**Background**

A rental firm leases inspection machines to power utilities. It needs a wheeled outdoor robot that patrols a substation's paved roads, reads meters with a zoom camera and finds hot joints with a thermal imager, so that nobody walks the round. Units change site often, travel by van and are handled by strangers. The firm wants 200 a year.

**Goals**

- Patrol at 1 m/s, for 5 h on a charge.
- Turn round in a 1.2 m lane, climb a 20 degree van ramp, hold there without power, and cross 40 mm steps.
- Carry both lenses at least 650 mm above ground, with 0.5 kg to spare at each; look all round, from 25 degrees down to 80 up.
- One person changes the battery on site, lifting no more than 20 kg. The depot exchanges a damaged camera assembly within an hour.
- Build cost below 15,000 dollars.

**Constraints**

- At most 1000 mm long, 600 wide, 950 high with the cameras level, and 100 kg.
- The firm's docks charge 36 V batteries with 15 A through two sprung 10 mm pads, 56 mm apart and 300 mm above ground, pressing with 20 N each. They reach 120 mm in over a bumper; parking error is up to 6 mm.
- IP55, frost to 40 °C, 5 g transport shocks.
- Loads: 430 N on each lifting point, a 1000 N frontal bump, a 300 N foot on a bumper's tip, a 200 N backward pull at the top of the tallest fixed part, a 150 N hand on a camera.
- Stopping to IEC 60204-1, category 1; touch sensing at both ends to ISO 13856-2.
- The maker is a sheet-metal and machining shop. Tooling may cost 40,000 dollars in all, and two fitters assemble with hand tools.

## Design

**Four wheels that must scrub**

I size the drives for the full 100 kg. A 1.2 m lane rules out steered axles on a machine nearly a metre long, so I steer by skidding. The swept circle is then about 0.96 m. Scrubbing costs torque. With a friction of 0.7, a 360 mm wheelbase and a 443 mm track, each wheel needs 0.7 x 981 N x 0.18 m / 0.443 m / 2 x 0.15 m = 21 N m. A 400 mm wheelbase would need 23. The 300 mm tyres leave only 60 mm between them, so 360 it is.

The tyre size comes from the steps. A 300 mm tyre meets a 40 mm edge at 43 degrees from the vertical, a 200 mm one at 53. A wheel lifting its quarter of the weight needs 245 N x 102 mm = 25 N m.

On the ramp, gravity pulls with 336 N. I estimate the centre of mass at 312 mm high, so the lower axle carries about 82%, or 21 N m a wheel. A 200 W servo of 0.64 N m through 40:1 gives 23 N m continuously at 90% efficiency. The reducer takes 60 N m at peak. At 3000 rpm the robot does 1.18 m/s. The motor's 0.8 N m brake holds 32 N m at the wheel.

Motors in line with the axles would be simplest. But within 600 mm of width, two 128 mm motors leave about 75 mm for each reducer, which must also swallow 42 mm of axle. So each motor stands upright on a right-angle reducer.

The reducer should carry no wheel load. A 20 mm axle runs in its own two 6204 bearings, 27 mm apart. In a skid turn scrub and weight bend it with 28 N m at the hub's keyseat: 28 / 642 mm³ = 44 MPa. A 5 g shock puts 1226 x 54.5 / 27 = 2.5 kN on the outer bearing, which is rated 6.5 kN static. The axle is stainless 420, which can be hardened under the seal. The rims are gravity die cast in A356, since 800 a year repay one die. A screwed bead ring lets a tyre be changed with hand tools.

**A tub that opens for its battery**

A moulded shell would be light, but its large tools would eat the tooling money at 200 a year. I choose welded, folded 5052: a tub with 4 mm walls and a 6 mm floor, under 3 mm covers. It needs no tools of its own.

Cameras, scanner and radio on one central mast would block the way to the battery. I split them. A front deck carries the camera pedestal, a rear deck the scanner mast, and a 220 mm hatch lies between. The 18 kg battery hangs on two rails. With four star knobs, its plugs and four M5 screws out, it slides 83 mm forward and lifts through the hatch.

Each deck stands on two pinned ledges and is held by four M6 from below. All its leads end in one 26-way socket, plugged in through the hatch. A damaged head therefore leaves as a whole deck.

The foot on the bumper's tip sets that plate. Beside the gusset, 300 N x 142 mm bends a section 87 mm wide. At 6 mm thick it would see 82 MPa, where welded 5052 yields at about 90; at 8 mm it sees 46.

**A head that a hand can't turn**

Pan and tilt need little torque: an extra 0.5 kg at each lens asks 1.4 N m in tilt. The hand asks far more, 150 N x 0.2 m = 30 N m in pan and 21 in tilt. A belt drive would need a brake for that. I use a worm of 4 degrees lead, which locks itself. A NEMA 17 stepper gives 0.3 N m x 56 x 42% = 7 N m. Both axes use the same worm set. The hand puts 67 MPa on the wheel's key and, pressing down, 30 N m / 14 mm = 2.1 kN on each 6005 pan bearing.

Pan turns endlessly on a slip ring. Tilt runs from -30 to +90 degrees, so its two leads simply twist 60 degrees each way inside a hollow shaft.

The head shell and both camera barrels are sawn extrusions, whose dies are cheap. Milled cheeks close the shell's ends, each set by two dowels, one in a hole and one in a slot. The barrels' caps are investment cast, because of their visors and tapered backs. Vent scoops, ten to a robot, repay a small mould.

**Rain, heat and stopping**

A filtered air stream would clog and leak, so the tub is closed. Its skin of about 1 m² sheds 130 W at 130 / 16 = 8 K, and I allow 6 K more for the air inside. A fan stirs that air. Gutters under the hatch's ends carry off what enters its seams. Heaters in the barrels keep frost off the windows. The battery's lithium iron phosphate cells must not be charged below 0 °C, so it has a 100 W heater that the dock feeds, and its charge switch stays open until the cells are above 0 °C.

In the tub, each 36 V and 24 V branch leaves its distribution block through a fuse. A blocking diode keeps the bare charging contacts dead away from the dock.

A stop cuts the head's drives at once and ramps the wheels down at 2 m/s², which takes 0.6 s from full speed. After 0.8 s torque goes off and the brakes fall in. Sonars watch ahead and the scanner astern. Within 1.2 m of anything they see, the speed is 0.1 m/s. Backwards it is never higher, for the scanner looks over any obstacle lower than 0.75 m. On slopes up to 15 degrees, the rubber edge then needs 2.5 mm to brake and 3 mm for a 30 ms reaction, out of 9 mm of rubber less its travel before switching, which the maker must state.

**Putting it together**

The tub is welded, coated, given its drives and wired while open. Each deck is built and wired on the bench, then lowered and screwed down before the wheels go on. The battery goes in last, and the hatch closes over it.

**Against the brief**

- Speed: met, 1.18 m/s against 1.
- Five hours: 36 V x 50 Ah less a tenth allows 324 W on average. To be tested on a real round.
- Lane: met, 0.96 m in 1.2. Ramp and holding: met at 21 N m against 23 and 32; turns and climbs have 60 at peak in hand. Above 15 degrees I limit it to 0.3 m/s and a gentle 0.5 m/s² stop, because 2 m/s² on 20 degrees would lift the uphill wheels.
- Steps: torque suffices, 25 N m against 60 at peak; grip is to be tested. There is no suspension.
- Lens height: met, 748 mm when level and 679 mm at full downward tilt, against 650. Tilt range: met, -30 to +90 degrees against -25 to +80. Spare 0.5 kg at each lens: met, 1.4 N m against 6 continuous. All-round view: partly missed. Pan is endless, but mast and scanner hide nearly 30 degrees behind from each lens, and the robot must turn to see there. Will the buyer accept that? To look 25 degrees down over the scanner, the head would have to stand over a metre high, and 950 mm is the limit.
- Size: met at 870 x 528 x 854 mm against 1000 x 600 x 950. Mass: the budget is 80 kg, though a sum over the pieces comes nearer 91; within 100 either way, to be weighed.
- Lifting: two handles at 430 N carry 88 kg. At 91 kg all four are needed. Strangers may lift by two, so I rate each handle for half of 100 kg, or 491 N, which it must hold with a lifting point's usual margin. To be load-tested.
- Bump: 6.9 MPa against 90 in the bumper's fold; the wall behind is to be tested. Foot: the plate holds, at 46 MPa against 90; the wall behind is to be tested here too. Mast: at most 64 MPa in its front channel, where 200 N x 169 mm bends the shallow upper part of 530 mm³, even without the side plates, against 90; the deck under it is to be tested. But 816 mm up, the pull also tips the robot, with 163 N m against 893 N x 180 mm = 161. A low skid must be added behind. Hand on a camera: keys hold at 67 MPa against about 140 for bronze, bearings at 2.1 kN against 6.5. The worm teeth are to be tested, as there is no slip clutch. One tooth alone would see 860 N / (10 x 1.25 x 0.42) = 164 MPa, so their sharing must be worked out first, or a clutch added.
- Shock: axles hold by calculation, 2.5 kN against 6.5 on the bearing; the rest is to be tested.
- Dock: met; the contacts lie 104 mm inside the bumper's edge, against 120, and their 24 mm faces take a 10 mm pad 6 mm off.
- IP55: to be tested. Frost: to be tested. From -10 °C the battery's heater needs about 18 kg x 1 kJ/kg K x 10 K / 100 W = 30 minutes before the charge can start. At 40 °C the air inside reaches 54 °C in shade; sun comes on top and is to be tested. Docked it is 48 °C, but such cells usually charge only up to 45, so the battery must be specified for more.
- Stopping and touch sensing: laid out to both standards, to be tested, but missed for an obstacle ahead that the sonars don't see. It is met at full speed, and braking takes 0.35 m, far more than the edge can give. A safety-rated outdoor laser scanner low on the front bumper must stop the robot in time, its field and cost to be worked out. The field must shrink with the speed, or the van ramp and the lane's walls, (1.2 - 0.96) / 2 = 0.12 m away in a turn, would halt the robot too. Above 15 degrees the gentle stop would take 13 mm even from 0.1 m/s, more than the 9 mm of rubber. So the creep there is 0.05 m/s, which takes 2.5 + 1.5 = 4 mm.
- Battery: 18 kg against 20, met. Deck exchange within an hour: to be tested. Its screws are driven from below, close beside the tyres, where a hand has little room. If that fails, the wheels there must come off first.
- Two fitters with hand tools, 200 a year: to be timed on a first robot.
- Cost and tooling: not costed; both need quotes before release. Folded sheet, shared worm sets and few dies serve both.

**Before release**

The model that follows doesn't have the low scanner or the rear skid. Those, the worm teeth, the battery's heat limit, the handles' load test and the quotes hold up its release; the view behind waits for the buyer.

design.py (build123d, millimetres) builds the pieces and their assembly, and ends with product, the parts list, where each made piece names the folder of its shop programs. Its other words: bodies: what moves as one, the first standing still; joins: how the copies of a body hold; joints: a tree, each at 0 in the pose drawn; couples: gears, screws, belts and cables; rolls: how it runs on the floor; cables: drawn only; order: each copy with the way it comes from, and how far; show: about six seconds of the product at work; along: threaded on before the wire is fixed; yearly: how many are made in a year; spec: the ratings, loads, sizes and flows of such a product; drives: what moves each axis; tools: tool points with their payload. Part 1 of 5:

FILE: design.py
"""Wheeled substation inspection robot: four skid-steered wheels, a pan-tilt head with zoom and thermal cameras, a scanner mast."""

import math

from build123d import *


# ---------------------------------------------------------------- sizes; the front is -y, the robot's left is +x
# Wheels
TYRE_D, AXLE_Z, WHEELBASE = 300, 150, 360
TREAD_BLOCKS, SPOKES = 48, 5
BEAD_COUNT = 10  # screws that hold the bead ring against 4 kN of air at 2 bar
RIM_D, LUG_PCD = 232, 82
BEAD_D, RIM_BARREL_D, RIM_BORE, BEAD_PCD, BEAD_RING_D, VALVE_SLOT = 202.4, 200.6, 181, 192, 220, 9  # a 1.75 x 8 inch rim with a 5 degree seat
HOUSING_PCD, MOTOR_PCD, WHEEL_RATIO = 75, 70, 40
RIM_BACK, HUB_FACE, SPOKE_BACK, LUG_SEAT, RIM_FLANGE, RIM_FACE = 34, 63, 73, 75, 79, 85  # outward from the chassis wall
TYRE_MID = (RIM_BACK + RIM_FLANGE) / 2
MOTOR_IN, MOTOR_UP = -100, 62  # the upright motor: inward from the wall, above the axle
MOTOR_BOX = ((-10, 10), (26, 38), (78, 100))  # its terminal box: across, inward, up

# Chassis
BODY_X, BODY_Y, BODY_CORNER, BODY_Z0, BODY_Z1 = 165, 319, 53, 95, 376
WALL, WALL_R, FLOOR, SIDE_Y = 4, 5, 6, 236
THIN, RIM_GASKET_T, MAST_FOOT_T = 2, 6, 10
FLOOR_TOP = BODY_Z0 + FLOOR
BUMPER_X, BUMPER_Y, BUMPER_Z, BUMPER_R, EDGE_D, EDGE_Z, GUSSET_X = 250, 424, 163, 1150, 22, 162, 96
BUMPER_T, BUMPER_BEND, BUMPER_LOW, EDGE_LEAD = 8, 12, 112, (50, 132)
CHARGE_Z, CHARGE_T, CONTACT_X = 300, 8, 28
CONTACT_D, CONTACT_HOLE, CONTACT_L, CONTACT_GROOVE, BOOT_HOLE = 12, 12.1, 19, (4.85, -5, -3), 28  # the shank, M12 x 1; floor and flanks for its O-ring
# The battery hangs aft, against the weight of the head. It slides forward to two guides and lifts out along them, through the hatch
BATTERY, BATTERY_Y, BATTERY_Z, BATTERY_FLANGE = (278, 156, 212), 63, 103, 19
RAIL, BATTERY_RAIL_L, BATTERY_RAIL_Y, BATTERY_RAIL_Z = 20, 240, 21, 288
SHELF, SHELF_Y, SHELF_Z, SHELF_RAIL_L, SHELF_RAIL_Y = (316, 82), 104, 320, 36, 81
EQUIPMENT_T, EQUIPMENT_Y, EQUIPMENT_Z = 8, 210, 236  # level, round the rear motors, so that every socket faces up
MOUNT_X, MOUNT_PITCH, MOUNT_H = 150, 80, 20
RELAY_X, RELAY_W, RELAY_SHOULDER, TOP_HAT = -121, 22.5, 94, (35, 27, 7.5)  # two relays on a rail TH 35-7.5 of EN 60715
POWER_PANEL, POWER_PANEL_Y, POWER_PANEL_Z, POWER_PANEL_PITCH = (246, 180), -140, 252, (230, 100)  # upright, facing the open bay ahead of the battery
FUSE_BLOCK, FUSE_BLOCK_X, FUSE_TOP, FUSE_PITCH, MINUS_TOP, MINUS_PITCH, TERMINAL_X, STUD_Y, STUD_PITCH = (84, 165, 14), 56, 62, 15, -28, 9, 33, -70, 17
DRIVER, DRIVER_X, DRIVER_Y = (86, 56, 34), 92, 250
FAN, FAN_PITCH, FAN_Y, FAN_LIFT = (80, 25), 71.5, 268, 25
SHELF_UNITS = {  # on the power shelf, their terminals in the open hatch: x, y, turn, width, length, height
    "Main fuse": (118, 0, 0, 44, 54, 28), "Contactor": (70, 0, 0, 40, 54, 30), "Release switch": (32, -8, 0, 24, 40, 22)}
PLATE_UNITS = {"Computer": (0, 28, 90, 44, 160, 100), "Ethernet switch": (120, -4, 0, 34, 66, 74)}  # on the equipment plate, likewise
FLOOR_UNITS = {  # on the floor, which is their heat sink
    "Converter 24 V": (0, -263, 0, 58, 74, 32), "Brake chopper": (84, -120, -90, 38, 74, 30), "Charge diode": (-66, -116, 90, 28, 44, 16), "Inertial unit": (0, -120, 90, 28, 36, 20)}
UNITS = SHELF_UNITS | PLATE_UNITS | FLOOR_UNITS
SOCKET_H = 5
SAFETY_BOARD, HEAD_BOARD, BASE_BOARD, BASE_BOARD_HOLE, BOARD_T, BOARD_INSET, STANDOFF = (124, 76), (98, 64), (50, 50), 16, 1.6, 4, 8
SAFETY_PLUGS = {  # both rows lie in the open hatch
    "inertial unit": (-49, -32), "rear deck": (-39, -32), "front deck": (-24, -32), "24 V": (-1, -32), "release": (21, -32), "contactor": (37, -32), "precharge": (49, -32),
    "edge relay": (-53, -20), "computer": (-37, -20), "relay": (-13, -20), "front brakes": (7, -20), "rear brakes": (17, -20), "front drivers": (31, -20), "rear drivers": (49, -20)}
BASE_PLUGS = {"supply": (-6, 18), "drives": (6, 18), "bus": (-19, 12), "thermal": (-6, -18), "zoom": (6, -18), "power": (-19, -5), "network": (19, 0)}
HEAD_PLUGS = {"slip ring": (-31.5, -27), "network": (-12.5, -27), "thermal": (6, -27), "zoom": (28.5, -27),
              "pan motor": (-32, 26), "tilt motor": (-13, 26), "pan encoder": (10, 27), "tilt encoder": (29, 27)}

# Covers: every facet slopes at 45 degrees
COVER_X, COVER_Y, COVER_CORNER, COVER_Z0, COVER_Z1, COVER_END = 194, 348, 70, 355, 435, 114
SKIN, SKIN_R, HATCH_Y, HATCH_Z, PANEL_X = 3, 4, 110, 402, 108
GUTTER_Y, GUTTER_W, GUTTER_X, HATCH_SEAL_W, HATCH_SEAL_T, HATCH_RAIL_L = 99, 23, 175, 8, 4, 184
VENT_R, VENT_Z, VENT_PITCH = 19, 387, 70
HANDLE_X, HANDLE_Y, HANDLE_SPAN, HANDLE_H, HANDLE_D, HANDLE_R = 180, 193, 84, 27, 12, 15
KNOB_X, KNOB_Y = 176, 73
BRIDGE_X, BRIDGE_Y, BRIDGE_END, DECK_HOLE_Y, DECK_HOLE_D = 158, 244, 125, 188, 50
DECK_SEAT_X, DECK_SEAT_Z, DECK_SEAT_L, DECK_SCREW_PITCH, DECK_PIN = 175, 356, 68, 50, (5, 12)  # under the eaves, between a handle's screws
DECK_BEAD = 4.5  # a foot's heel is bevelled, to clear its ledge's weld
DECK_SOCKET_Y, DECK_SOCKET_Z, DECK_SOCKET_L, PLUG_ELBOW, PLUG_SPOUT = 134, 366, 24, 24, 26

# Pedestal and head
PAN_Y, PEDESTAL_X, PEDESTAL_Y, PEDESTAL_H, PEDESTAL_FOOT, PEDESTAL_TOP = -192, 76, 81, 145, 6, 8
WING_X, WING_Z0, WING_Z1, WING_FOLD, WING_SWEEP, SONAR_X = 148, 54, 107, 90, 14, (68, 117)
SEAM_W, SEAM_DEEP = 0.9, 0.3  # the seam down the pedestal's sides is engraved
BASE_D, BASE_H, BASE_PCD, BASE_POCKET = 134, 42, 110, 24
TILT_Z, HEAD_X, CHEEK, TILT_RANGE = 748, 78, 12, (-30, 90)
GASKET, GASKET_SHEET, FOAM_SHEET = 1, 1.2, 1.5  # squeezed, and as cut from solid EPDM and from closed-cell EPDM sponge
HEAD_FRONT, HEAD_REAR, HEAD_BOTTOM, NOSE_Y, NOSE_R, BACK_R = -84, 98, -109, -38, 72, 50  # from the tilt axis
HEAD_WALL, HEAD_FLOOR, SPINDLE_PCD, NECK_PCD = 4, 8, 46, 76
FLOOR_STOCK, PAD_X, PAD_Y = 1, 21, 48  # the head's floor is extruded thick, and milled to 8 +-0.05: below for the neck, and above where the pan worm's block stands
BASE_HOLLOW, PAN_WHEEL_Z, SPINDLE_TOP, SLIP_RING_L, SLIP_RING_PCD, FORK_LIFT = 26, 89, 112, 24, 18, 8  # above the pedestal
ROTOR_LUG, FORK_PLAY = (8.8, 6.24), 0.5  # the fork only turns the slip ring's rotor, and leaves it free each way wherever the worm block is set
HEAD_PORTS, HEAD_DOWELS, HEAD_BOSS_D = [(-77, -99), (91, -99), (91, 24), (40, 65), (-38, 65), (-103, 0)], [(-84, 46), (91, -76)], 10
DOWEL, DOWEL_DEEP, TILT_SPRING_T = (4, 12), 6.5, 1
DOWEL_SLOT = (DOWEL[0] + 0.04, DOWEL[0] + 1)  # width +-0.02, and length: a sliding fit for an ISO 2338 m6 pin
SERVICE_Z, SERVICE_OPENING, SERVICE_COVER = -25, (96, 66), (120, 90)  # in the head's rear wall
MODULE, TEETH, WORM_D, WHEEL_HUB, WHEEL_FACE, WHEEL_D, HOB_R, BACKLASH = 1.25, 56, 17.5, 12, 10, 74, 9, 0.05
WHEEL_BOSS = 15  # from mid-face to the far end of the hub, which is 21 long
ENCODER_RING, ENCODER_GAP, ENCODER_SHIM = (40, 64, 2), 0.3, 0.5
WORM_HEIGHT, WORM_BEARING, THRUST_W, WORM_FLANGE, NEMA17 = 22, 23, 6, 45, 31
COUPLING_Z, COUPLING_L = 28.5, 14
LEAD_ANGLE = math.asin(MODULE / WORM_D)
WORM_LEAD = math.pi * MODULE / math.cos(LEAD_ANGLE)
WORM_CENTRES = (WORM_D + TEETH * MODULE / math.cos(LEAD_ANGLE)) / 2
CHEEK_X = HEAD_X - CHEEK
SHAFT_STEP, SHAFT_END = 81.6, 103  # the tilt shaft's shoulders and ends
TILT_SEATS, RETAINER, RETAINER_PITCH, RETAINER_GAP = {1: 7, -1: 5.5}, 43, 33, 0.2  # depth of the floating left bearing's seat, and of the clamped right one's
RETAINER_BORES, SNAP_RING, SNAP_GROOVE_W = (33.5, 37.2), (23.9, 28.3, 1.2), 1.5
CABLE_WINDOW_L, CABLE_WINDOW_PAST, LINER = 48, 1.5, (8, 12, 12)  # the tilt shaft is cut away to beyond its axis, where the cameras' leads go in
POST_AT, POST_L, CLIP_T, CLIP_R, BARREL_LEAD = (42, 11), 80, 2, 3.7, 5  # a post on the right cheek holds those leads still
STOP_PIN, STOP_R, STOP_DEEP, OVERRUN = (6, 20), 26, 7, 3
LOCK_X, LOCK_R, LOCK_W = 84, 9.5, 2.65  # a groove at each end of the tilt shaft, for the dog points that lock a barrel on

# Barrels: z runs forward along the lens, y is up
BARREL_X, BARREL_R, BARREL_LOW, BARREL_FLAT, BARREL_KNEE, BARREL_HALF, BARREL_WALL = 145, 58, -61, 38, -34, 124, 4
SEAM_Y, CAP_T, REAR_CAP_T, VISOR, VISOR_Y, WINDOW_D = 12, 13, 21, 22, -22, 74
BARREL_PORTS = [(44, 20), (-44, 20), (45, -39), (-45, -39)]
TRAY_Y, TRAY_T, TRAY_BACK, FLANGE_T, FLANGE_D = -30, 2.5, -102, 8, 96
JUNCTION_Z, JUNCTION_H = -86, 10
WIPER_AT, WIPER_PARK, WIPER_L, WIPER_LIFT, BLADE_L = (-42, -19), 68, 46, 8, 54
WIPER_BORE, WIPER_LEAD_IN = 8, (0.5, 30)  # the wiper motor's seat; width and angle of the chamfer that leads its O-ring in
LEAF_T, LEAF_R, LEAF_DIP, LEAF_FREE, LEAF_TIP = 0.5, 2, 5, 4, 5  # the arm is a leaf spring of 0.45 N/mm that presses with 1.3 N
LAMP_Y, LAMP_D, LAMP_BACK, LAMP_L = 85, 42, 13, 115
CAP_BACK = BARREL_HALF + GASKET
CAP_FACE = CAP_BACK + CAP_T

# Mast
MAST_Y, MAST_X, MAST_H, MAST_FOOT, MAST_TOP, MAST_PLATE = 126, 69, 381, 112, 54, 6
SCANNER_Y, SCANNER_Z, SCANNER = 82, 217, (102, 102, 162)
RADIO_SEAMS = (96, 194)  # where its end caps meet its case
BOX_FLANGE, BOX_BODY, BOX_HOLLOW = ((-29, 29), (-36, 36), (0, 4), 4), ((-18, 18), (-30, 36), (4, 34), 3), ((-15, 15), (-26, 27), (0, 31), 5.5)  # x, y, z, corner
ANTENNA_BOX_AT, DECK_BOX_AT, DECK_BOX_TOP = (59, 103), (141, 198), 486
MAST_LEADS = {"scanner supply": (-5, 64, 4), "scanner data": (5, 64, 4), "radio": (0, 74, 4), "microphone": (-6, 74, 3), "antenna": (14, 56, 2.5)}  # x, y, diameter
ENTRY, ENTRY_T = 72, 14
MAST_LEAN = math.atan2(MAST_FOOT - MAST_TOP, MAST_H)

# A hand's 150 N on a barrel's cap is 21 N m in tilt and 30 in pan; on the head key's 12 x 3 of flank that makes 46 and 67 MPa
HUB_KEY_SIZE, DRIVE_KEY_SIZE, HEAD_KEY_SIZE = (6, 18, 3.5), (5, 25, 3), (8, 20, 4)  # DIN 6885: width, length, depth in the shaft
KEY_HEIGHT = {5: 5, 6: 6, 8: 7}
KEYWAY_W, HUB_KEYWAY, WHEEL_KEYWAY, FLANGE_KEYWAY = 6, 12.8, 15.8, 13.8  # DIN 6885: width, and the floors from the axis
SEAT_47, SEAT_37 = 23.49, 18.51  # radii of the bearing seats 47 N7 and 37 H7
PITCH = {2: 0.4, 3: 0.5, 4: 0.7, 5: 0.8, 6: 1, 8: 1.25}
CLEAR = {2: 2.4, 3: 3.4, 4: 4.5, 5: 5.5, 6: 6.6, 8: 9}
CSK = {3: 6.72, 4: 8.96, 5: 11.2}
CLINCH = {4: (5.4, 7.9, 2), 5: (6.4, 8.7, 2), 6: (8.7, 11, 4)}  # self-clinching nuts: hole, body, height
ROOT2, TAN22 = math.sqrt(2), math.tan(math.pi / 8)
CUT = Mode.SUBTRACT


# ---------------------------------------------------------------- places
def frame(origin, z=(0, 0, 1), x=None):
    return Plane(origin, x_dir=x, z_dir=z).location


def circle_of(count, pcd, z, start=0, flip=False):
    """Places on a bolt circle; flipped ones are driven from below."""
    return [Rot(0, 0, start + 360 * k / count) * Pos(pcd / 2, 0, z) * Rot(180 * flip, 0, 0) for k in range(count)]


def each(outer, inner):
    return [a * b for a in outer for b in inner]


def within(place, places):
    return [place.inverse() * at for at in places]


def behind(places, grip):
    """The nuts of those screws, facing away from their heads."""
    return [at * Pos(0, 0, -grip) * Rot(180, 0, 0) for at in places]


def on_slope(x, y):
    """A place on the covers' side slope, its z square to the sheet."""
    side = math.copysign(1, x)
    return frame((x, y, COVER_X + COVER_Z0 - abs(x)), (side, 0, 1), (0, side, 0))


def octagon(x, y, corner, inset=0):
    x, y, c = x - inset, y - inset, corner - inset * (2 - ROOT2)
    return [(-x, -y + c), (-x + c, -y), (x - c, -y), (x, -y + c), (x, y - c), (x - c, y), (-x + c, y), (-x, y - c)]


UP, DOWN, LEFT, RIGHT, FRONT, REAR = (0, 0, 1), (0, 0, -1), (1, 0, 0), (-1, 0, 0), (0, -1, 0), (0, 1, 0)
HERE, TURNED = Location(), Rot(0, 0, 180)
ENDS = [HERE, TURNED]

# One wheel drive: z outward from the chassis wall, y up
WHEELS = [frame((s * BODY_X, y, AXLE_Z), (s, 0, 0), (0, s, 0)) for y in (-WHEELBASE / 2, WHEELBASE / 2) for s in (1, -1)]
MOTOR = frame((0, MOTOR_UP, MOTOR_IN), (0, 1, 0), (1, 0, 0))
HOUSING_SCREWS = circle_of(4, HOUSING_PCD, 8, 45)
MOTOR_SCREWS = circle_of(4, MOTOR_PCD, 8, 45)
WHEEL_BOLTS = circle_of(SPOKES, LUG_PCD, LUG_SEAT, 90)
BEAD_SCREWS = circle_of(BEAD_COUNT, BEAD_PCD, RIM_BACK - WALL, flip=True)
VALVE = frame((0, -RIM_BARREL_D / 2, TYRE_MID), (0, 1, 0), (-1, 0, 0))
HUB_KEY, DRIVE_KEY = frame((10, 0, 55), LEFT, UP), frame((8, 0, -30), LEFT, UP)

# Chassis fittings
BUMPER_SCREWS = [frame((x, -BODY_Y - BUMPER_T, z), FRONT) for x in (14 - GUSSET_X, GUSSET_X - 14) for z in (122, 145)]
BUMPER_NUTS = behind(BUMPER_SCREWS, BUMPER_T + WALL)
CORNER = frame((BODY_X - BODY_CORNER / 2, BODY_Y - BODY_CORNER / 2, 0), (1, 1, 0), (-1, 1, 0))
STOP_BUTTON, BUTTONS = CORNER * Pos(0, 267, 0), [CORNER * Pos(x, 317, 0) for x in (-12, 12)]
PILOT_LAMPS, LEGEND_PLATE = each(BUTTONS, [Pos(0, 19)]), STOP_BUTTON * Pos(0, 26)
CHARGE = frame((0, BODY_Y + GASKET, CHARGE_Z), REAR, RIGHT)
CONTACTS = [Pos(x, 0, CHARGE_T) for x in (-CONTACT_X, CONTACT_X)]
CONTACT_ENDS = behind(CONTACTS, CONTACT_L)
CHARGE_SCREWS = [Pos(x, 0, CHARGE_T) for x in (-56, 0, 56)]
EDGE_GLAND = frame((EDGE_LEAD[0], -BODY_Y, EDGE_LEAD[1]), FRONT)
BATTERY_RAILS, SHELF_RAILS = each([Pos(0, BATTERY_RAIL_Y, BATTERY_RAIL_Z)], ENDS), each([Pos(0, SHELF_RAIL_Y, SHELF_Z)], ENDS)
BATTERY_RAIL_HOLES, SHELF_RAIL_HOLES = ([Pos(BODY_X - WALL - 12, s * y) for s in (-1, 1)] for y in (24, 9))
BATTERY_SCREWS, SHELF_SCREWS = each([Pos(0, 0, WALL)], each(BATTERY_RAILS, BATTERY_RAIL_HOLES)), each([Pos(0, 0, FLOOR)], each(SHELF_RAILS, SHELF_RAIL_HOLES))
BATTERY_NUTS = behind(BATTERY_SCREWS, 2 * WALL)
BATTERY_AT, BATTERY_GUIDES = Pos(0, BATTERY_Y, BATTERY_Z), each([Pos(0, -GUTTER_Y - WALL / 2)], ENDS)
EARTH = Pos(0, -WHEELBASE / 2, FLOOR_TOP + 2)
DRIVERS = each(ENDS, [Pos(x, -DRIVER_Y, FLOOR_TOP) for x in (DRIVER_X, -DRIVER_X)])
SHELF_AT, EQUIPMENT_AT, FLOOR_AT = Pos(0, SHELF_Y, SHELF_Z + FLOOR), Pos(0, EQUIPMENT_Y, EQUIPMENT_Z), Pos(0, 0, FLOOR_TOP)
MOUNTS = [EQUIPMENT_AT * frame((s * MOUNT_X, t * MOUNT_PITCH / 2, -EQUIPMENT_T - MOUNT_H), UP, (s, 0, 0)) for s in (1, -1) for t in (1, -1)]
RELAY_RAIL = EQUIPMENT_AT * Pos(RELAY_X, 0)
RELAY_RAIL_SCREWS = circle_of(2, 25, 1)
RELAY_AT = {"Safety relay": RELAY_RAIL * Pos(RELAY_W / 2, 0), "Edge relay": RELAY_RAIL * Pos(-RELAY_W / 2, 0)}
POWER_PANEL_AT = frame((0, POWER_PANEL_Y, POWER_PANEL_Z), REAR, RIGHT)
PANEL_LUGS = [frame((s * POWER_PANEL_PITCH[0] / 2, t * POWER_PANEL_PITCH[1] / 2, -WALL), UP, (s, 0, 0)) for s in (-1, 1) for t in (1, -1)]
POWER_PANEL_SCREWS = each(PANEL_LUGS, [Pos(0, 0, WALL)])
FUSES_36, FUSES_24 = (POWER_PANEL_AT * Pos(x, 0) for x in (-FUSE_BLOCK_X, FUSE_BLOCK_X))
FUSE_BLOCK_SCREWS = [Pos(s * x, y, FUSE_BLOCK[2]) for x, y in ((30, 76), (14, -40)) for s in (1, -1)]
# The tub is sealed, and its 1 m2 of aluminium is the cooler. Gear motors, drivers and converter are bolted to it; a fan draws the air across the floor and blows it
# up the computer's fins. Driving, 130 W warm the skin by 8 K (16 W/m2 K) and the air inside by 6 K more; standing, 60 W make 8 K in all
FAN_AT = FLOOR_AT * Pos(0, FAN_Y, FAN_LIFT)
FAN_HOLES = [Pos(i * FAN_PITCH / 2, j * FAN_PITCH / 2) for i in (-1, 1) for j in (-1, 1)]
DRAINS = each(ENDS, [frame((-120, -120, BODY_Z0), DOWN)])


def ears(length):
    """The two screws of a boxed unit."""
    return [Pos(0, s * (length / 2 + 5), 2) for s in (-1, 1)]


def board_holes(size):
    return [Pos(i * (size[0] / 2 - BOARD_INSET), j * (size[1] / 2 - BOARD_INSET), 0) for i in (-1, 1) for j in (-1, 1)]


def unit_screws(units):
    return [UNIT_AT[name] * at for name, size in units.items() for at in ears(size[4])]


UNIT_AT = {name: base * Pos(x, y) * Rot(0, 0, turn)
           for base, units in ((SHELF_AT, SHELF_UNITS), (EQUIPMENT_AT, PLATE_UNITS), (FLOOR_AT, FLOOR_UNITS)) for name, (x, y, turn, *_) in units.items()}
SAFETY_BOARD_AT = SHELF_AT * Pos(-80, 0, STANDOFF)

# One deck: the front one, and the rear one when turned
VENT_INSET = VENT_Z - COVER_Z0
VENT_EDGE = octagon(COVER_X, COVER_Y, COVER_CORNER, VENT_INSET)
VENTS = [*(frame((x, VENT_INSET - COVER_Y, VENT_Z), (0, -1, 1), LEFT) for x in (-VENT_PITCH, 0, VENT_PITCH)),
         *(frame((s * (VENT_EDGE[2][0] + VENT_EDGE[3][0]) / 2, (VENT_EDGE[2][1] + VENT_EDGE[3][1]) / 2, VENT_Z), (s, -1, ROOT2), (1, s, 0)) for s in (1, -1))]
SCOOPS = each(VENTS, [frame((0, 0, -SKIN), (0, -1, 1), LEFT)])
HANDLES = [on_slope(s * HANDLE_X, -HANDLE_Y) for s in (1, -1)]
HANDLE_SCREWS = each(HANDLES, circle_of(2, HANDLE_SPAN, -SKIN, flip=True))
DECK_BOLTS = [frame((x, y, COVER_Z1 - SKIN - WALL), DOWN) for x in (-48, 48) for y in (-152, -218)]
DECK_HOLE = Pos(0, -DECK_HOLE_Y, COVER_Z1)
# A deck stands metal on metal on two ledges, each with a pin, and is screwed down from below
DECK_SEATS = [frame((s * DECK_SEAT_X, -HANDLE_Y, DECK_SEAT_Z), UP, (s, 0, 0)) for s in (1, -1)]
DECK_SCREWS = circle_of(2, DECK_SCREW_PITCH, -FLOOR, 90, flip=True)
DECK_SOCKET = frame((0, -DECK_SOCKET_Y, DECK_SOCKET_Z), REAR, LEFT)  # all of a deck's leads end here; it is plugged in through the hatch
PANEL_SCREWS = [frame((x, THIN - COVER_END, z), REAR) for x in (-96, -32, 32, 96) for z in (410, 425)]
RATING_PLATE = frame((74, COVER_END - THIN, 417.5), FRONT, LEFT)
KNOBS = [on_slope(s * KNOB_X, y) for s in (1, -1) for y in (-KNOB_Y, KNOB_Y)]
DECK_BOX = on_slope(*DECK_BOX_AT)
DECK_BOX_SCREWS = each([DECK_BOX], circle_of(2, 40, -SKIN - WALL, flip=True))

# Pedestal and pan axis
PEDESTAL = Pos(0, PAN_Y, COVER_Z1)
WING_MID = (WING_Z0 + WING_Z1) / 2
SWEEP = math.radians(WING_SWEEP)
WING_KNEE = WING_FOLD + (SKIN_R + SKIN) * math.tan(SWEEP / 2)
SONARS = [*(frame((s * SONAR_X[0], -PEDESTAL_Y, WING_MID), FRONT) for s in (1, -1)),
          *(frame((s * SONAR_X[1], (SONAR_X[1] - WING_KNEE) * math.tan(SWEEP) - PEDESTAL_Y, WING_MID), (s * math.sin(SWEEP), -math.cos(SWEEP), 0)) for s in (1, -1))]
PAN = PEDESTAL * Pos(0, 0, PEDESTAL_H) * TURNED
BASE_SCREWS = circle_of(4, BASE_PCD, 6)
SPINDLE_SCREWS = circle_of(4, SPINDLE_PCD, BASE_HOLLOW, 45, flip=True)
NECK_SCREWS = circle_of(4, NECK_PCD, 53, 45, flip=True)
KEY_MID = (WHEEL_BOSS - WHEEL_HUB / 2) / 2
PAN_KEY = frame((12.5, 0, PAN_WHEEL_Z + KEY_MID), LEFT, UP)
SLIP_RING_SCREWS = circle_of(3, SLIP_RING_PCD, SPINDLE_TOP + THIN, 60)
BASE_BOARD_AT = PAN * frame((0, 0, BASE_HOLLOW - STANDOFF), DOWN, (1, 1, 0))

# Head. A worm unit has z along the worm, x toward its wheel and y up from its foot
HEAD = Pos(0, PAN_Y, TILT_Z)
TILT = HEAD * frame((0, 0, 0), LEFT, UP)
TILT_WHEEL_X = WORM_HEIGHT - CHEEK_X
WORMS = [HEAD * frame((WORM_CENTRES, 0, HEAD_BOTTOM + HEAD_FLOOR + WORM_HEIGHT), REAR, RIGHT), HEAD * frame((TILT_WHEEL_X, 0, -WORM_CENTRES), REAR, UP)]
WORM_WHEEL = frame((WORM_CENTRES, 0, 0), (0, 1, 0), (1, 0, 0))
THRUST_END = WORM_BEARING + 2 * THRUST_W
BLOCK_END = THRUST_END - 0.3  # the thrust pair stands proud, so that the cap clamps it
BLOCK_TOP, BLOCK_HALF, BLOCK_PAD, BLOCK_FLANGE, BLOCK_NECK = 20, 12.5, (14, 9), 21, WORM_FLANGE - 6
BLOCK_FEET = [frame((x, -WORM_HEIGHT, z), (0, -1, 0)) for x, z in ((-8, -24), (-8, 4), (-8, 32), (8, 32))]
WORM_CAP_SCREWS = [frame((8 * s, -15 * s, -THRUST_END - SKIN), DOWN) for s in (1, -1)]
STEPPER_SCREWS = [frame((i * NEMA17 / 2, j * NEMA17 / 2, BLOCK_NECK), DOWN) for i in (-1, 1) for j in (-1, 1)]
WORM_SET_SCREWS = [frame((0, 6, COUPLING_Z + z), (0, 1, 0)) for z in (3, COUPLING_L - 3)]
FORK_FEET = [frame((0, BLOCK_TOP, z), (0, 1, 0)) for z in (-20, -10)]
FORK_SCREWS = each(FORK_FEET, [Pos(0, 0, FORK_LIFT + THIN)])
SENSOR_SCREW = frame((0, BLOCK_TOP + 3, 12), (0, 1, 0))
# A pin in the tilt wheel meets one of two in the right cheek just beyond each end of the range, before the leads come taut
WHEEL_PIN = Rot(0, 0, sum(TILT_RANGE) / 2) * Pos(STOP_R, 0, WHEEL_FACE / 2)
STOP_ANGLE = (TILT_RANGE[1] - TILT_RANGE[0]) / 2 + OVERRUN + 2 * math.degrees(math.asin(STOP_PIN[0] / 2 / STOP_R))
CHEEK_PINS = [TILT * Rot(0, 0, s * STOP_ANGLE) * Pos(STOP_R, 0, -CHEEK_X) for s in (1, -1)]
# Each worm block slides 0.25 on its four screws, which sets the backlash; they are then tightened to 2.5 N m
PAN_BLOCK_SCREWS = [WORMS[0] * at * Pos(0, 0, HEAD_FLOOR - 4.5) for at in BLOCK_FEET]
TILT_BLOCK_SCREWS = [WORMS[1] * at * Pos(0, 0, CHEEK - 4.5) for at in BLOCK_FEET]
CHEEK_SCREWS = [frame((s * HEAD_X, y, z), (s, 0, 0)) for s in (1, -1) for y, z in HEAD_PORTS]
CHEEK_SEATS = [frame((s * CHEEK_X, 0, 0), (s, 0, 0)) for s in (1, -1)]
CHEEK_DOWELS = [frame((s * CHEEK_X, y, z), (s, 0, 0)) for s in (1, -1) for y, z in HEAD_DOWELS]
# Both dowels are pressed into their cheek. In the shell the front one locates it in a reamed hole; the rear one clocks it in a slot that points at that hole
DOWEL_LINE = (CHEEK_DOWELS[1].position - CHEEK_DOWELS[0].position).normalized()
DOWEL_HOLES, DOWEL_SLOTS = ([frame((s * CHEEK_X, y, z), (s, 0, 0), DOWEL_LINE) for s in (1, -1)] for y, z in HEAD_DOWELS)
# The right bearing locates the tilt shaft both ways: a retainer clamps its outer ring, and a locknut clamps wheel, spacer and inner ring against a snap ring.
# The left one floats on a wave spring
TILT_BEARINGS = [CHEEK_SEATS[0] * Pos(0, 0, -TILT_SPRING_T), CHEEK_SEATS[1] * Pos(0, 0, TILT_SEATS[-1] - 7)]
RETAINER_AT, RETAINER_RECESS = frame((RETAINER_GAP - CHEEK_X, 0, 0), LEFT, UP), 7 - TILT_SEATS[-1] - RETAINER_GAP
RETAINER_SCREWS = [Pos(i * RETAINER_PITCH / 2, j * RETAINER_PITCH / 2, WALL) for i in (-1, 1) for j in (-1, 1)]
SNAP_X = -CHEEK_X - TILT_SEATS[-1] - SNAP_RING[2]
SERVICE = frame((0, HEAD_REAR + GASKET, SERVICE_Z), REAR, RIGHT)
SERVICE_SCREWS = [Pos(i * (SERVICE_COVER[0] / 2 - 6), j * (SERVICE_COVER[1] / 2 - 6), SKIN) for i in (-1, 0, 1) for j in (-1, 0, 1) if i or j]
DESICCANT_SCREWS = [Pos(x, 18, SKIN) for x in (-16, 16)]
HEAD_BOARD_AT = HEAD * frame((CHEEK_X - STANDOFF, 51, -1), RIGHT, UP)
BOARD_HOLES = [at * hole for at, size in ((SAFETY_BOARD_AT, SAFETY_BOARD), (HEAD_BOARD_AT, HEAD_BOARD), (BASE_BOARD_AT, BASE_BOARD)) for hole in board_holes(size)]
TILT_KEY, FLANGE_KEYS = frame((12.5, 0, TILT_WHEEL_X + KEY_MID), LEFT, UP), [frame((-11, 0, s * (SHAFT_END - 10.5)), RIGHT, UP) for s in (1, -1)]
CHIN, CHIN_T = frame((0, HEAD_FRONT, -84), FRONT, LEFT), 1
CHIN_SCREWS = [Pos(x, 0, CHIN_T) for x in (-16.5, 16.5)]
# The window faces the leads at mid-range, so the shaft turns round them without a touch: they don't bend, but twist 60 degrees each way along its bore
POST = frame((POST_L - CHEEK_X, *POST_AT), LEFT, DOWN)
CLIP_X = POST_L - CHEEK_X + CLIP_T
CLIPS = [POST * Pos(0, 0, CLIP_T) * Rot(turn, 0, 0) for turn in (0, 180)]
CABLE_WINDOW = Rot(0, 0, sum(TILT_RANGE) / 2) * frame((0, 0, CLIP_X), FRONT, UP)
LINERS = [Pos(0, 0, CLIP_X) * Rot(turn, 0, 0) * Pos(0, 0, CABLE_WINDOW_L / 2 - 2) for turn in (0, 180)]
FLANGE_X = BARREL_X - BARREL_R - FLANGE_T
FLANGES = [HEAD * frame((s * FLANGE_X, 0, 0), (s, 0, 0), DOWN) for s in (1, -1)]
FLANGE_SCREWS = [frame((x, s * y, 0), DOWN) for x, y in ((4, 28), (24, 18)) for s in (1, -1)]
FLANGE_SET_SCREWS = [Rot(0, 0, a) * frame((-LOCK_R - 10, 0, LOCK_X - FLANGE_X), RIGHT) for a in (-45, 45)]

# Barrels: the thermal imager on the left, the zoom camera on the right
BARRELS = THERMAL, VISIBLE = [HEAD * frame((s * BARREL_X, 0, 0), FRONT, LEFT) for s in (1, -1)]
FACE = Pos(0, 0, CAP_FACE)
CAP_SCREWS = [Pos(x, y, CAP_FACE) for x, y in BARREL_PORTS]
REAR_CAP = Pos(0, 0, -CAP_BACK) * Rot(0, 180, 0)
REAR_CAP_SCREWS = [Pos(x, y, 8) for x, y in BARREL_PORTS]
TRAY_SCREWS = [frame((x, -46, CAP_BACK - TRAY_T), DOWN) for x in (-15, 15)]
CAMERA_SCREWS = [frame((0, TRAY_Y - TRAY_T, z), (0, -1, 0)) for z in (45, 80)]
HEATER_SCREWS = [frame((x, TRAY_Y - TRAY_T, -38), (0, -1, 0)) for x in (-14, 14)]
JUNCTION_SCREWS = [frame((x, TRAY_Y - TRAY_T, JUNCTION_Z), (0, -1, 0)) for x in (-20, 20)]
WIPER = Pos(*WIPER_AT, CAP_FACE) * Rot(0, 0, WIPER_PARK)
WIPER_SCREW, WIPER_SEAL = frame((11, 7, -CAP_T - THIN), DOWN), -4
LAMP_SCREWS = [frame((x, LAMP_Y, LAMP_BACK - WALL), DOWN) for x in (-8, 8)]
BRACKET_SCREWS = [frame((0, BARREL_R + WALL, z), (0, 1, 0)) for z in (-7, -19)]
LAMP_LEAD = LAMP_BACK + 30  # it goes straight up into the lamp's underside
LAMP_GROMMET = frame((0, BARREL_R - 0.3, LAMP_LEAD), (0, 1, 0))

# Mast
MAST = Pos(0, MAST_Y, COVER_Z1)
MAST_IN = MAST_X - MAST_PLATE
MAST_BACK = Plane((0, MAST_FOOT, 0), LEFT, (0, -math.cos(MAST_LEAN), -math.sin(MAST_LEAN)))
MAST_HOLES = [(34, 36), (34, 197), (88, 36), (70, 160), (34, 348), (50, 255)]  # front, back and scanner bracket, two each
MAST_SCREWS = [frame((s * MAST_X, y, z), (s, 0, 0)) for y, z in MAST_HOLES for s in (1, -1)]
SCANNER_SCREWS = [frame((x, SCANNER_Y - SKIN, SCANNER_Z + z), FRONT) for x in (-35, 35) for z in (30, 130)]
RADIO_SCREWS = [frame((x, -3, z), FRONT) for x in (-44, 44) for z in (40, 227)]
MAST_NUTS, RADIO_NUTS = behind(MAST_SCREWS, MAST_PLATE + SKIN), behind(RADIO_SCREWS, 3 + SKIN)
BLANK_SCREWS = [*(frame((0, 0, z), FRONT) for z in (311, 325)), *(frame((s * MAST_IN, 68, 360), (s, 0, 0)) for s in (1, -1))]  # they close spare fixing holes
ENTRY_SCREWS = [Pos(30 * i, DECK_HOLE_Y - MAST_Y + 30 * j, MAST_FOOT_T + ENTRY_T) for i in (-1, 1) for j in (-1, 1)]
MICROPHONE = MAST_BACK.location * Pos(0, 146, 0) * Rot(180, 0, 0)
ANTENNA_BOXES = [frame((s * MAST_X, *ANTENNA_BOX_AT), (s, 0, 0), (0, s, 0)) for s in (1, -1)]
ANTENNA_BOX_SCREWS = [Pos(23.5 * i, 30 * j, 4) for i in (-1, 1) for j in (-1, 1)]
BOX_ANTENNA = frame((0, 36, 20), (0, 1, 0))
ANTENNAS = [*(MAST * at * BOX_ANTENNA for at in ANTENNA_BOXES), Pos(*DECK_BOX_AT, DECK_BOX_TOP)]


# ---------------------------------------------------------------- features
def sketch(outline, plane=Plane.XY):
    """A polygon; a third number rounds that corner."""
    with BuildSketch(plane) as s:
        Polygon(*[p[:2] for p in outline], align=None)
        for x, y, r in (p for p in outline if len(p) > 2):
            fillet(s.vertices().sort_by_distance((x, y, 0))[0], r)
    return s.sketch


def box_outline(x0, x1, y0, y1, *r):
    return [(x0, y0, *r), (x1, y0, *r), (x1, y1, *r), (x0, y1, *r)]


def centred(size, *r):
    return box_outline(-size[0] / 2, size[0] / 2, -size[1] / 2, size[1] / 2, *r)


def mirrored(half):
    """An outline from its half at positive x."""
    return [*half, *[(-p[0], *p[1:]) for p in reversed(half)]]


def plate(outline, thickness, plane=Plane.XY, mode=Mode.ADD):
    extrude(sketch(outline, plane), thickness, dir=plane.z_dir, mode=mode)


def block(x, y, z, r=None, mode=Mode.ADD):
    plate(box_outline(*x, *y, *([r] if r else [])), z[1] - z[0], Plane.XY.offset(z[0]), mode)


def rod(d, z0, z1, places=(HERE,), mode=Mode.ADD):
    with Locations(*[at * Pos(0, 0, (z0 + z1) / 2) for at in places]):
        Cylinder(d / 2, abs(z1 - z0), mode=mode)


def bore(places, d, deep, start=0):
    """Holes that go in along -z of each place."""
    rod(d, -deep, -start, places, CUT)


def tap(places, m, deep, start=0, blind=False):
    bore(places, m, deep, start)
    if blind:
        bore(places, round(m - PITCH[m], 1), deep + 3 * PITCH[m], deep)


def countersink(places, m, deep):
    bore(places, CLEAR[m], deep)
    with Locations(*places):
        Cone(CLEAR[m] / 2, CSK[m] / 2, (CSK[m] - CLEAR[m]) / 2, align=(Align.CENTER, Align.CENTER, Align.MAX), mode=CUT)


def lead_in(places, d, size, angle=45):
    """Chamfers the mouths of holes, at that angle to their axes."""
    with Locations(*places):
        Cone(d / 2, d / 2 + size, size / math.tan(math.radians(angle)), align=(Align.CENTER, Align.CENTER, Align.MAX), mode=CUT)


def chamfered(profile):
    """The points (r, z) of a turned profile; a third number chamfers that corner."""
    points = []
    for k, p in enumerate(profile):
        if len(p) == 2:
            points.append(p)
            continue
        for q in (profile[k - 1], profile[(k + 1) % len(profile)]):
            step = p[2] / math.dist(p[:2], q[:2])
            points.append((p[0] + (q[0] - p[0]) * step, p[1] + (q[1] - p[1]) * step))
    return points


def turned(profile, mode=Mode.ADD):
    revolve(sketch(chamfered(profile), Plane.XZ), Axis.Z, mode=mode)


def turned_piece(profile):
    with BuildPart() as p:
        turned(profile)
    return p.part


def fold(plane, a, b, angle, thickness, radius):
    """Bends the sheet on plane along its edge a to b (the metal lies to the left), up if angle is positive.
    Gives the plane of the flange: its origin in the middle of the bend's end, its y pointing away."""
    a, b = plane.from_local_coords(a), plane.from_local_coords(b)
    along, middle, half = (a - b).normalized(), (a + b) / 2, (a - b).length / 2
    hinge = Axis(middle + plane.z_dir * (radius + thickness if angle > 0 else -radius), along * math.copysign(1, angle))
    edge = Plane(middle, along, along.cross(plane.z_dir))
    revolve(sketch(box_outline(-half, half, 0, thickness), edge), hinge, abs(angle))
    return Plane(hinge.position + (middle - hinge.position).rotate(Axis((0, 0, 0), hinge.direction), abs(angle)), along,
                 plane.z_dir.rotate(Axis((0, 0, 0), hinge.direction), abs(angle)))


def flange(plane, a, b, angle, thickness, radius, length):
    """A bend and a plain flange; gives the flange's plane and its far edge."""
    plane, half = fold(plane, a, b, angle, thickness, radius), math.dist(a, b) / 2
    plate(box_outline(-half, half, 0, length), thickness, plane)
    return plane, (half, length), (-half, length)


def ported(hollow, ports, d):
    """The hollow of an extrusion, less its screw ports, which blend into the wall."""
    wall = hollow.face().outer_wire()
    face = hollow.face().cut(*(Face(Wire.make_circle(d / 2, Plane(at))) for at in ports)).face()
    return face.fillet_2d(1.5, [v for v in face.vertices() if wall.distance_to(v) < 0.001 and any(abs((at.position - Vector(v)).length - d / 2) < 0.001 for at in ports)])


def pocket(solid, r):
    """Cuts a cast pocket, its floor blended into its walls."""
    add(solid.fillet(r, solid.faces().sort_by(Axis.Z)[0].edges()), mode=CUT)


def keyseat(places, width, length, depth):
    for at in places:
        with BuildSketch(Plane(at).offset(-depth)) as s:
            SlotOverall(length, width)
        extrude(s.sketch, depth + 1, mode=CUT)


def keyway(floor, width=KEYWAY_W):
    block((0, floor), (-width / 2, width / 2), (-100, 100), mode=CUT)


def hexagon(across, z0, z1, mode=Mode.ADD):
    with BuildSketch(Plane.XY.offset(z0)) as s:
        RegularPolygon(across / 2, 6, major_radius=False)
    extrude(s.sketch, z1 - z0, mode=mode)


# ---------------------------------------------------------------- chassis
def make_floor():
    with BuildPart() as p:
        plate([(*c, WALL_R + 1) for c in octagon(BODY_X, BODY_Y, BODY_CORNER, WALL)], FLOOR, Plane.XY.offset(BODY_Z0))
        tap(each([FAN_AT], FAN_HOLES), 4, FAN_LIFT + FLOOR)
        tap(unit_screws(FLOOR_UNITS), 4, 2 + FLOOR)
        tap(DRAINS, 12, FLOOR)  # M12 x 1.5
        tap([EARTH], 6, 10)
        tap(each(DRIVERS, ears(DRIVER[1])), 4, 10)
    return p.part


def make_side_wall():
    with BuildPart() as p:
        plate(box_outline(-SIDE_Y, SIDE_Y, BODY_Z0, BODY_Z1), WALL, Plane.YZ.offset(BODY_X - WALL))
        bore(WHEELS[::2], 54.3, WALL)
        bore(each(WHEELS[::2], HOUSING_SCREWS), CLEAR[6], 8 + WALL)
        for y in (GUTTER_Y, -GUTTER_Y - GUTTER_W):
            block((BODY_X - WALL, BODY_X), (y, y + GUTTER_W), (BODY_Z1 - SKIN * ROOT2, BODY_Z1), mode=CUT)
    return p.part


def end_wall(rear):
    setback = (WALL_R + WALL) * TAN22
    half, sheet = BODY_X - BODY_CORNER - setback, Plane((0, -BODY_Y, 0), RIGHT, REAR)
    with BuildPart() as p:
        plate(box_outline(-half, half, BODY_Z0, BODY_Z1), WALL, sheet)
        for a, b in (((half, BODY_Z0), (half, BODY_Z1)), ((-half, BODY_Z1), (-half, BODY_Z0))):
            facet = flange(sheet, a, b, 45, WALL, WALL_R, BODY_CORNER * ROOT2 - 2 * setback)
            flange(*facet, 45, WALL, WALL_R, BODY_Y - BODY_CORNER - SIDE_Y - setback)
        bore(BUMPER_SCREWS, CLINCH[6][0], BUMPER_T + WALL)
        tap([EDGE_GLAND], 8, WALL)
        if rear:
            bore([TURNED * STOP_BUTTON], 22.5, WALL)
            bore(each([TURNED], BUTTONS), 16.3, WALL)
            tap(each([TURNED], PILOT_LAMPS), 5, WALL)
            bore(each([TURNED * CHARGE], CONTACTS), BOOT_HOLE, CHARGE_T + GASKET + WALL)
            tap(each([TURNED * CHARGE], CHARGE_SCREWS), 4, CHARGE_T + GASKET + WALL)
    return p.part


def make_front_wall():
    return end_wall(rear=False)


def make_rear_wall():
    return end_wall(rear=True)


SLOPE_UNDER = COVER_X + COVER_Z0 - SKIN * ROOT2  # x + z on the underside of the side slopes
HATCH_RAIL = [(BODY_X, 354), (188, 354), (188, SLOPE_UNDER - 188), (SLOPE_UNDER - BODY_Z1, BODY_Z1), (BODY_X, BODY_Z1)]


def make_hatch_rail():
    with BuildPart() as p:
        plate(HATCH_RAIL, HATCH_RAIL_L, Plane.XZ.offset(-HATCH_RAIL_L / 2))
        tap(KNOBS[:2], 6, 25)
    return p.part


def make_deck_ledge():
    x, y = DECK_SEAT_X - BODY_X, DECK_SEAT_L / 2
    with BuildPart() as p:
        plate([(-x, -y), (x, -y, 4), (x, y, 4), (-x, y)], FLOOR, Plane.XY.offset(-FLOOR))
        bore(DECK_SCREWS, CLEAR[6], FLOOR)
        bore([HERE], DECK_PIN[0], FLOOR)
    return p.part


def rail(length):  # angle 20 x 20 x 4
    x = BODY_X - WALL
    plate([(x, 0), (x - RAIL, 0), (x - RAIL, -WALL), (x - WALL, -WALL), (x - WALL, -RAIL), (x, -RAIL)], length, Plane.XZ.offset(-length / 2))


def make_shelf_rail():
    with BuildPart() as p:
        rail(SHELF_RAIL_L)
        tap(SHELF_RAIL_HOLES, 4, WALL)
    return p.part


def make_battery_rail():
    with BuildPart() as p:
        rail(BATTERY_RAIL_L)
        bore(BATTERY_RAIL_HOLES, CLINCH[5][0], WALL)
    return p.part


def make_battery_guide():  # flush with the front gutter's edge
    x, low, high = BODY_X - WALL, BATTERY_RAIL_Z - RAIL, BODY_Z1 - 2
    with BuildPart() as p:
        plate([(x, low), (x, high), (x - 16, high + 16), (x - 36, high + 16, 4), (x - 36, low, 4)], WALL, Plane.XZ.offset(-WALL / 2))
    return p.part


def wall_lug(x):
    """Its thread lies that far from the middle of the tub."""
    reach = BODY_X - WALL - x
    with BuildPart() as p:
        plate([(reach, -10), (reach, 10), (-8, 10, 4), (-8, -10, 4)], FLOOR, Plane.XY.offset(-FLOOR))
        tap([HERE], 4, FLOOR)
    return p.part


def make_plate_lug():
    return wall_lug(MOUNT_X)


def make_panel_lug():
    return wall_lug(POWER_PANEL_PITCH[0] / 2)

def make_rim_gasket():  # round one end of the tub, as far as the gutter; the cover's slopes squeeze its outer edge
    top = Plane.XY.offset(BODY_Z1)
    with BuildPart() as p:
        plate([(*c, WALL_R + WALL) for c in octagon(BODY_X, BODY_Y, BODY_CORNER)], RIM_GASKET_T, top)
        plate([(*c, WALL_R) for c in octagon(BODY_X, BODY_Y, BODY_CORNER, WALL)], RIM_GASKET_T, top, CUT)
        split(bisect_by=Plane.XZ.offset(GUTTER_Y + GUTTER_W))
    return p.part


def make_rim_seal():  # on a side wall, between the gutters
    with BuildPart() as p:
        block((BODY_X - WALL, BODY_X), (-GUTTER_Y, GUTTER_Y), (BODY_Z1, BODY_Z1 + RIM_GASKET_T))
    return p.part


def bumper_front(x, ahead=0):
    return BUMPER_R - BUMPER_Y - math.sqrt((BUMPER_R + ahead) ** 2 - x ** 2)


def make_bumper_plate():  # its upper screw holes lie 3 mm from the bend, so they are drilled after folding
    root, tip = -BODY_Y - BUMPER_T - BUMPER_BEND, bumper_front(BUMPER_X, 2)
    sheet = Plane.XY.offset(BUMPER_Z)
    with BuildPart() as p:
        with BuildSketch(sheet):
            with BuildLine():
                Polyline((BUMPER_X, tip), (BUMPER_X, -374), (195, -349), (108, root), (-108, root), (-195, -349), (-BUMPER_X, -374), (-BUMPER_X, tip))
                ThreePointArc((-BUMPER_X, tip), (0, -BUMPER_Y - 2), (BUMPER_X, tip))
            make_face()
        extrude(amount=BUMPER_T, dir=UP)
        flange(sheet, (108, root), (-108, root), -90, BUMPER_T, BUMPER_BEND, BUMPER_Z - BUMPER_BEND - BUMPER_LOW)
        bore(BUMPER_SCREWS, CLEAR[6], BUMPER_T)
        bore([EDGE_GLAND], 18, 0, -BUMPER_T)
    return p.part


def make_bumper_gusset():
    y, low, relief = -BODY_Y - BUMPER_T, BUMPER_LOW + 3, BUMPER_BEND + 1
    with BuildPart() as p:
        plate([(y, low), (y, BUMPER_Z - relief), (y - relief, BUMPER_Z), (-400, BUMPER_Z), (-400, BUMPER_Z - 8, 3), (y - 10, low, 3)], WALL, Plane.YZ.offset(-WALL / 2))
    return p.part


def make_safety_edge():
    z, x, r = EDGE_Z, BUMPER_X + 3, EDGE_D / 2
    slot = box_outline(-r, 2, BUMPER_Z - z, BUMPER_Z + BUMPER_T - z)
    with BuildPart() as p:
        with BuildLine() as path:
            ThreePointArc((-x, bumper_front(x), z), (0, -BUMPER_Y, z), (x, bumper_front(x), z))
        with BuildSketch(Plane(path.line @ 0, (path.line % 0).cross(Vector(UP)), -(path.line % 0))) as section:
            Circle(r)
            add(sketch(slot), mode=CUT)
        sweep(section.sketch, path.line)
        for end, s in ((0, 1), (1, -1)):
            revolve(sketch([(0, 0), (r, 0), (r, r, r - 1), (0, r)], Plane(path.line @ end, (path.line % end).cross(Vector(UP)) * s, DOWN)), Axis(path.line @ end, path.line % end))
    return p.part


CHARGE_OUTLINE = box_outline(-66, 66, -20, 20, 6)


def make_charge_block():
    with BuildPart() as p:
        plate(CHARGE_OUTLINE, CHARGE_T)
        bore(CONTACTS, CONTACT_HOLE, CHARGE_T)
        lead_in(CONTACTS, CONTACT_HOLE, 0.8)
        countersink(CHARGE_SCREWS, 4, CHARGE_T)
    return p.part


def make_charge_gasket():
    with BuildPart() as p:
        plate(CHARGE_OUTLINE, FOAM_SHEET, Plane.XY.offset(-(GASKET + FOAM_SHEET) / 2))
        bore(CONTACTS, BOOT_HOLE, 2 * CHARGE_T)
        bore(CHARGE_SCREWS, CLEAR[4], 2 * CHARGE_T)
    return p.part


CONTACT = [(0, -CONTACT_L), (CONTACT_D / 2, -CONTACT_L, 0.7), (CONTACT_D / 2, 0), (13, 0), (13, 3, 1), (0, 3)]


def make_charge_contact():
    with BuildPart() as p:
        turned(CONTACT)
        turned(box_outline(CONTACT_GROOVE[0], CONTACT_D / 2, *CONTACT_GROOVE[1:]), CUT)
        tap(behind([HERE], CONTACT_L), 5, 10, blind=True)
    return p.part


def make_contact_boot():  # it grips the washer's rim, and covers all that is live
    with BuildPart() as p:
        turned([(11.8, CHARGE_T - CONTACT_L), (13.2, CHARGE_T - CONTACT_L), (13.2, 11.5, 1), (0, 11.5), (0, 10), (11.8, 10)])
        rod(4, 10, 11.5, [lug_barrel(5)], CUT)
    return p.part


def make_power_shelf():
    with BuildPart() as p:
        plate(centred(SHELF, 6), FLOOR, Plane(SHELF_AT).offset(-FLOOR))
        bore(SHELF_SCREWS, CLEAR[4], FLOOR)
        tap(unit_screws(SHELF_UNITS), 4, 2 + FLOOR)
        tap(BOARD_HOLES[:4], 3, STANDOFF + FLOOR)
    return p.part


def make_power_panel():
    with BuildPart() as p:
        plate(centred(POWER_PANEL, 6), WALL, Plane.XY.offset(-WALL))
        for x in (-FUSE_BLOCK_X, FUSE_BLOCK_X):
            block((x - 36, x + 36), (-30, 66), (-WALL, 0), 8, CUT)
        bore(POWER_PANEL_SCREWS, CLEAR[5], WALL)
        tap(within(POWER_PANEL_AT, each([FUSES_36, FUSES_24], FUSE_BLOCK_SCREWS)), 4, FUSE_BLOCK[2] + WALL)
    return p.part


EQUIPMENT = mirrored([(97, 4, 6), (97, -50, 6), (158, -50, 6), (158, 50, 6), (142, 50, 6), (134, 42, 6), (100, 42, 6), (90, 52, 6)])


def make_equipment_plate():  # it lifts straight out, past motors, buttons and charging contacts
    with BuildPart() as p:
        plate(EQUIPMENT, EQUIPMENT_T, Plane.XY.offset(-EQUIPMENT_T))
        bore(within(EQUIPMENT_AT, MOUNTS), CLEAR[4], 0, -MOUNT_H - EQUIPMENT_T)
        tap(within(EQUIPMENT_AT, [*unit_screws(PLATE_UNITS), *each([RELAY_RAIL], RELAY_RAIL_SCREWS)]), 4, 2 + EQUIPMENT_T)
    return p.part


def board(size):
    with BuildPart() as p:
        block((-size[0] / 2, size[0] / 2), (-size[1] / 2, size[1] / 2), (0, BOARD_T))
        rod(3.2, 0, BOARD_T, board_holes(size), CUT)
    return p.part


def make_safety_board():
    return board(SAFETY_BOARD)


def make_head_board():
    return board(HEAD_BOARD)


def make_base_board():  # the head unplugs here, and so do the slip ring's tails, which come through its middle
    with BuildPart() as p:
        add(board(BASE_BOARD))
        rod(BASE_BOARD_HOLE, 0, BOARD_T, mode=CUT)
    return p.part


# ---------------------------------------------------------------- wheel drive
# Seats for two 6204 bearings and a 28 x 47 lip seal, and a rebate for an 85 x 2 O-ring
AXLE_HOUSING = [(SEAT_47, -6, 0.5), (27, -6, 0.5), (27, 0), (42.5, 0), (42.5, 1.5), (46, 1.5), (46, 8, 0.5), (29, 8), (29, 42, 1), (SEAT_47, 42, 0.8), (SEAT_47, 22), (20.5, 22), (20.5, 9), (SEAT_47, 9)]
# Reducer shank, M20 x 1, bearing seats, seal collar, hub seat, M12
AXLE = [(0, -46), (7.99, -46, 1), (7.99, -13), (10, -13, 0.8), (10, 36), (14, 36, 0.5), (14, 44, 0.5), (9.99, 44), (9.99, 65.5, 0.5), (4.8, 65.5), (4.8, 68.5), (6, 69.7), (6, 87, 1.2), (0, 87)]
AXLE_SPACER = box_outline(10.1, 12.5, 9, 22)
HUB = [(10, 44, 0.6), (19, 44, 0.5), (19, 53), (50, 53, 0.5), (50, HUB_FACE, 0.5), (21.97, HUB_FACE), (21.97, 66, 0.5), (10, 66, 0.5)]
SEAT_TOE = RIM_FLANGE - (BEAD_D - RIM_BARREL_D) / 2 / math.tan(math.radians(5))
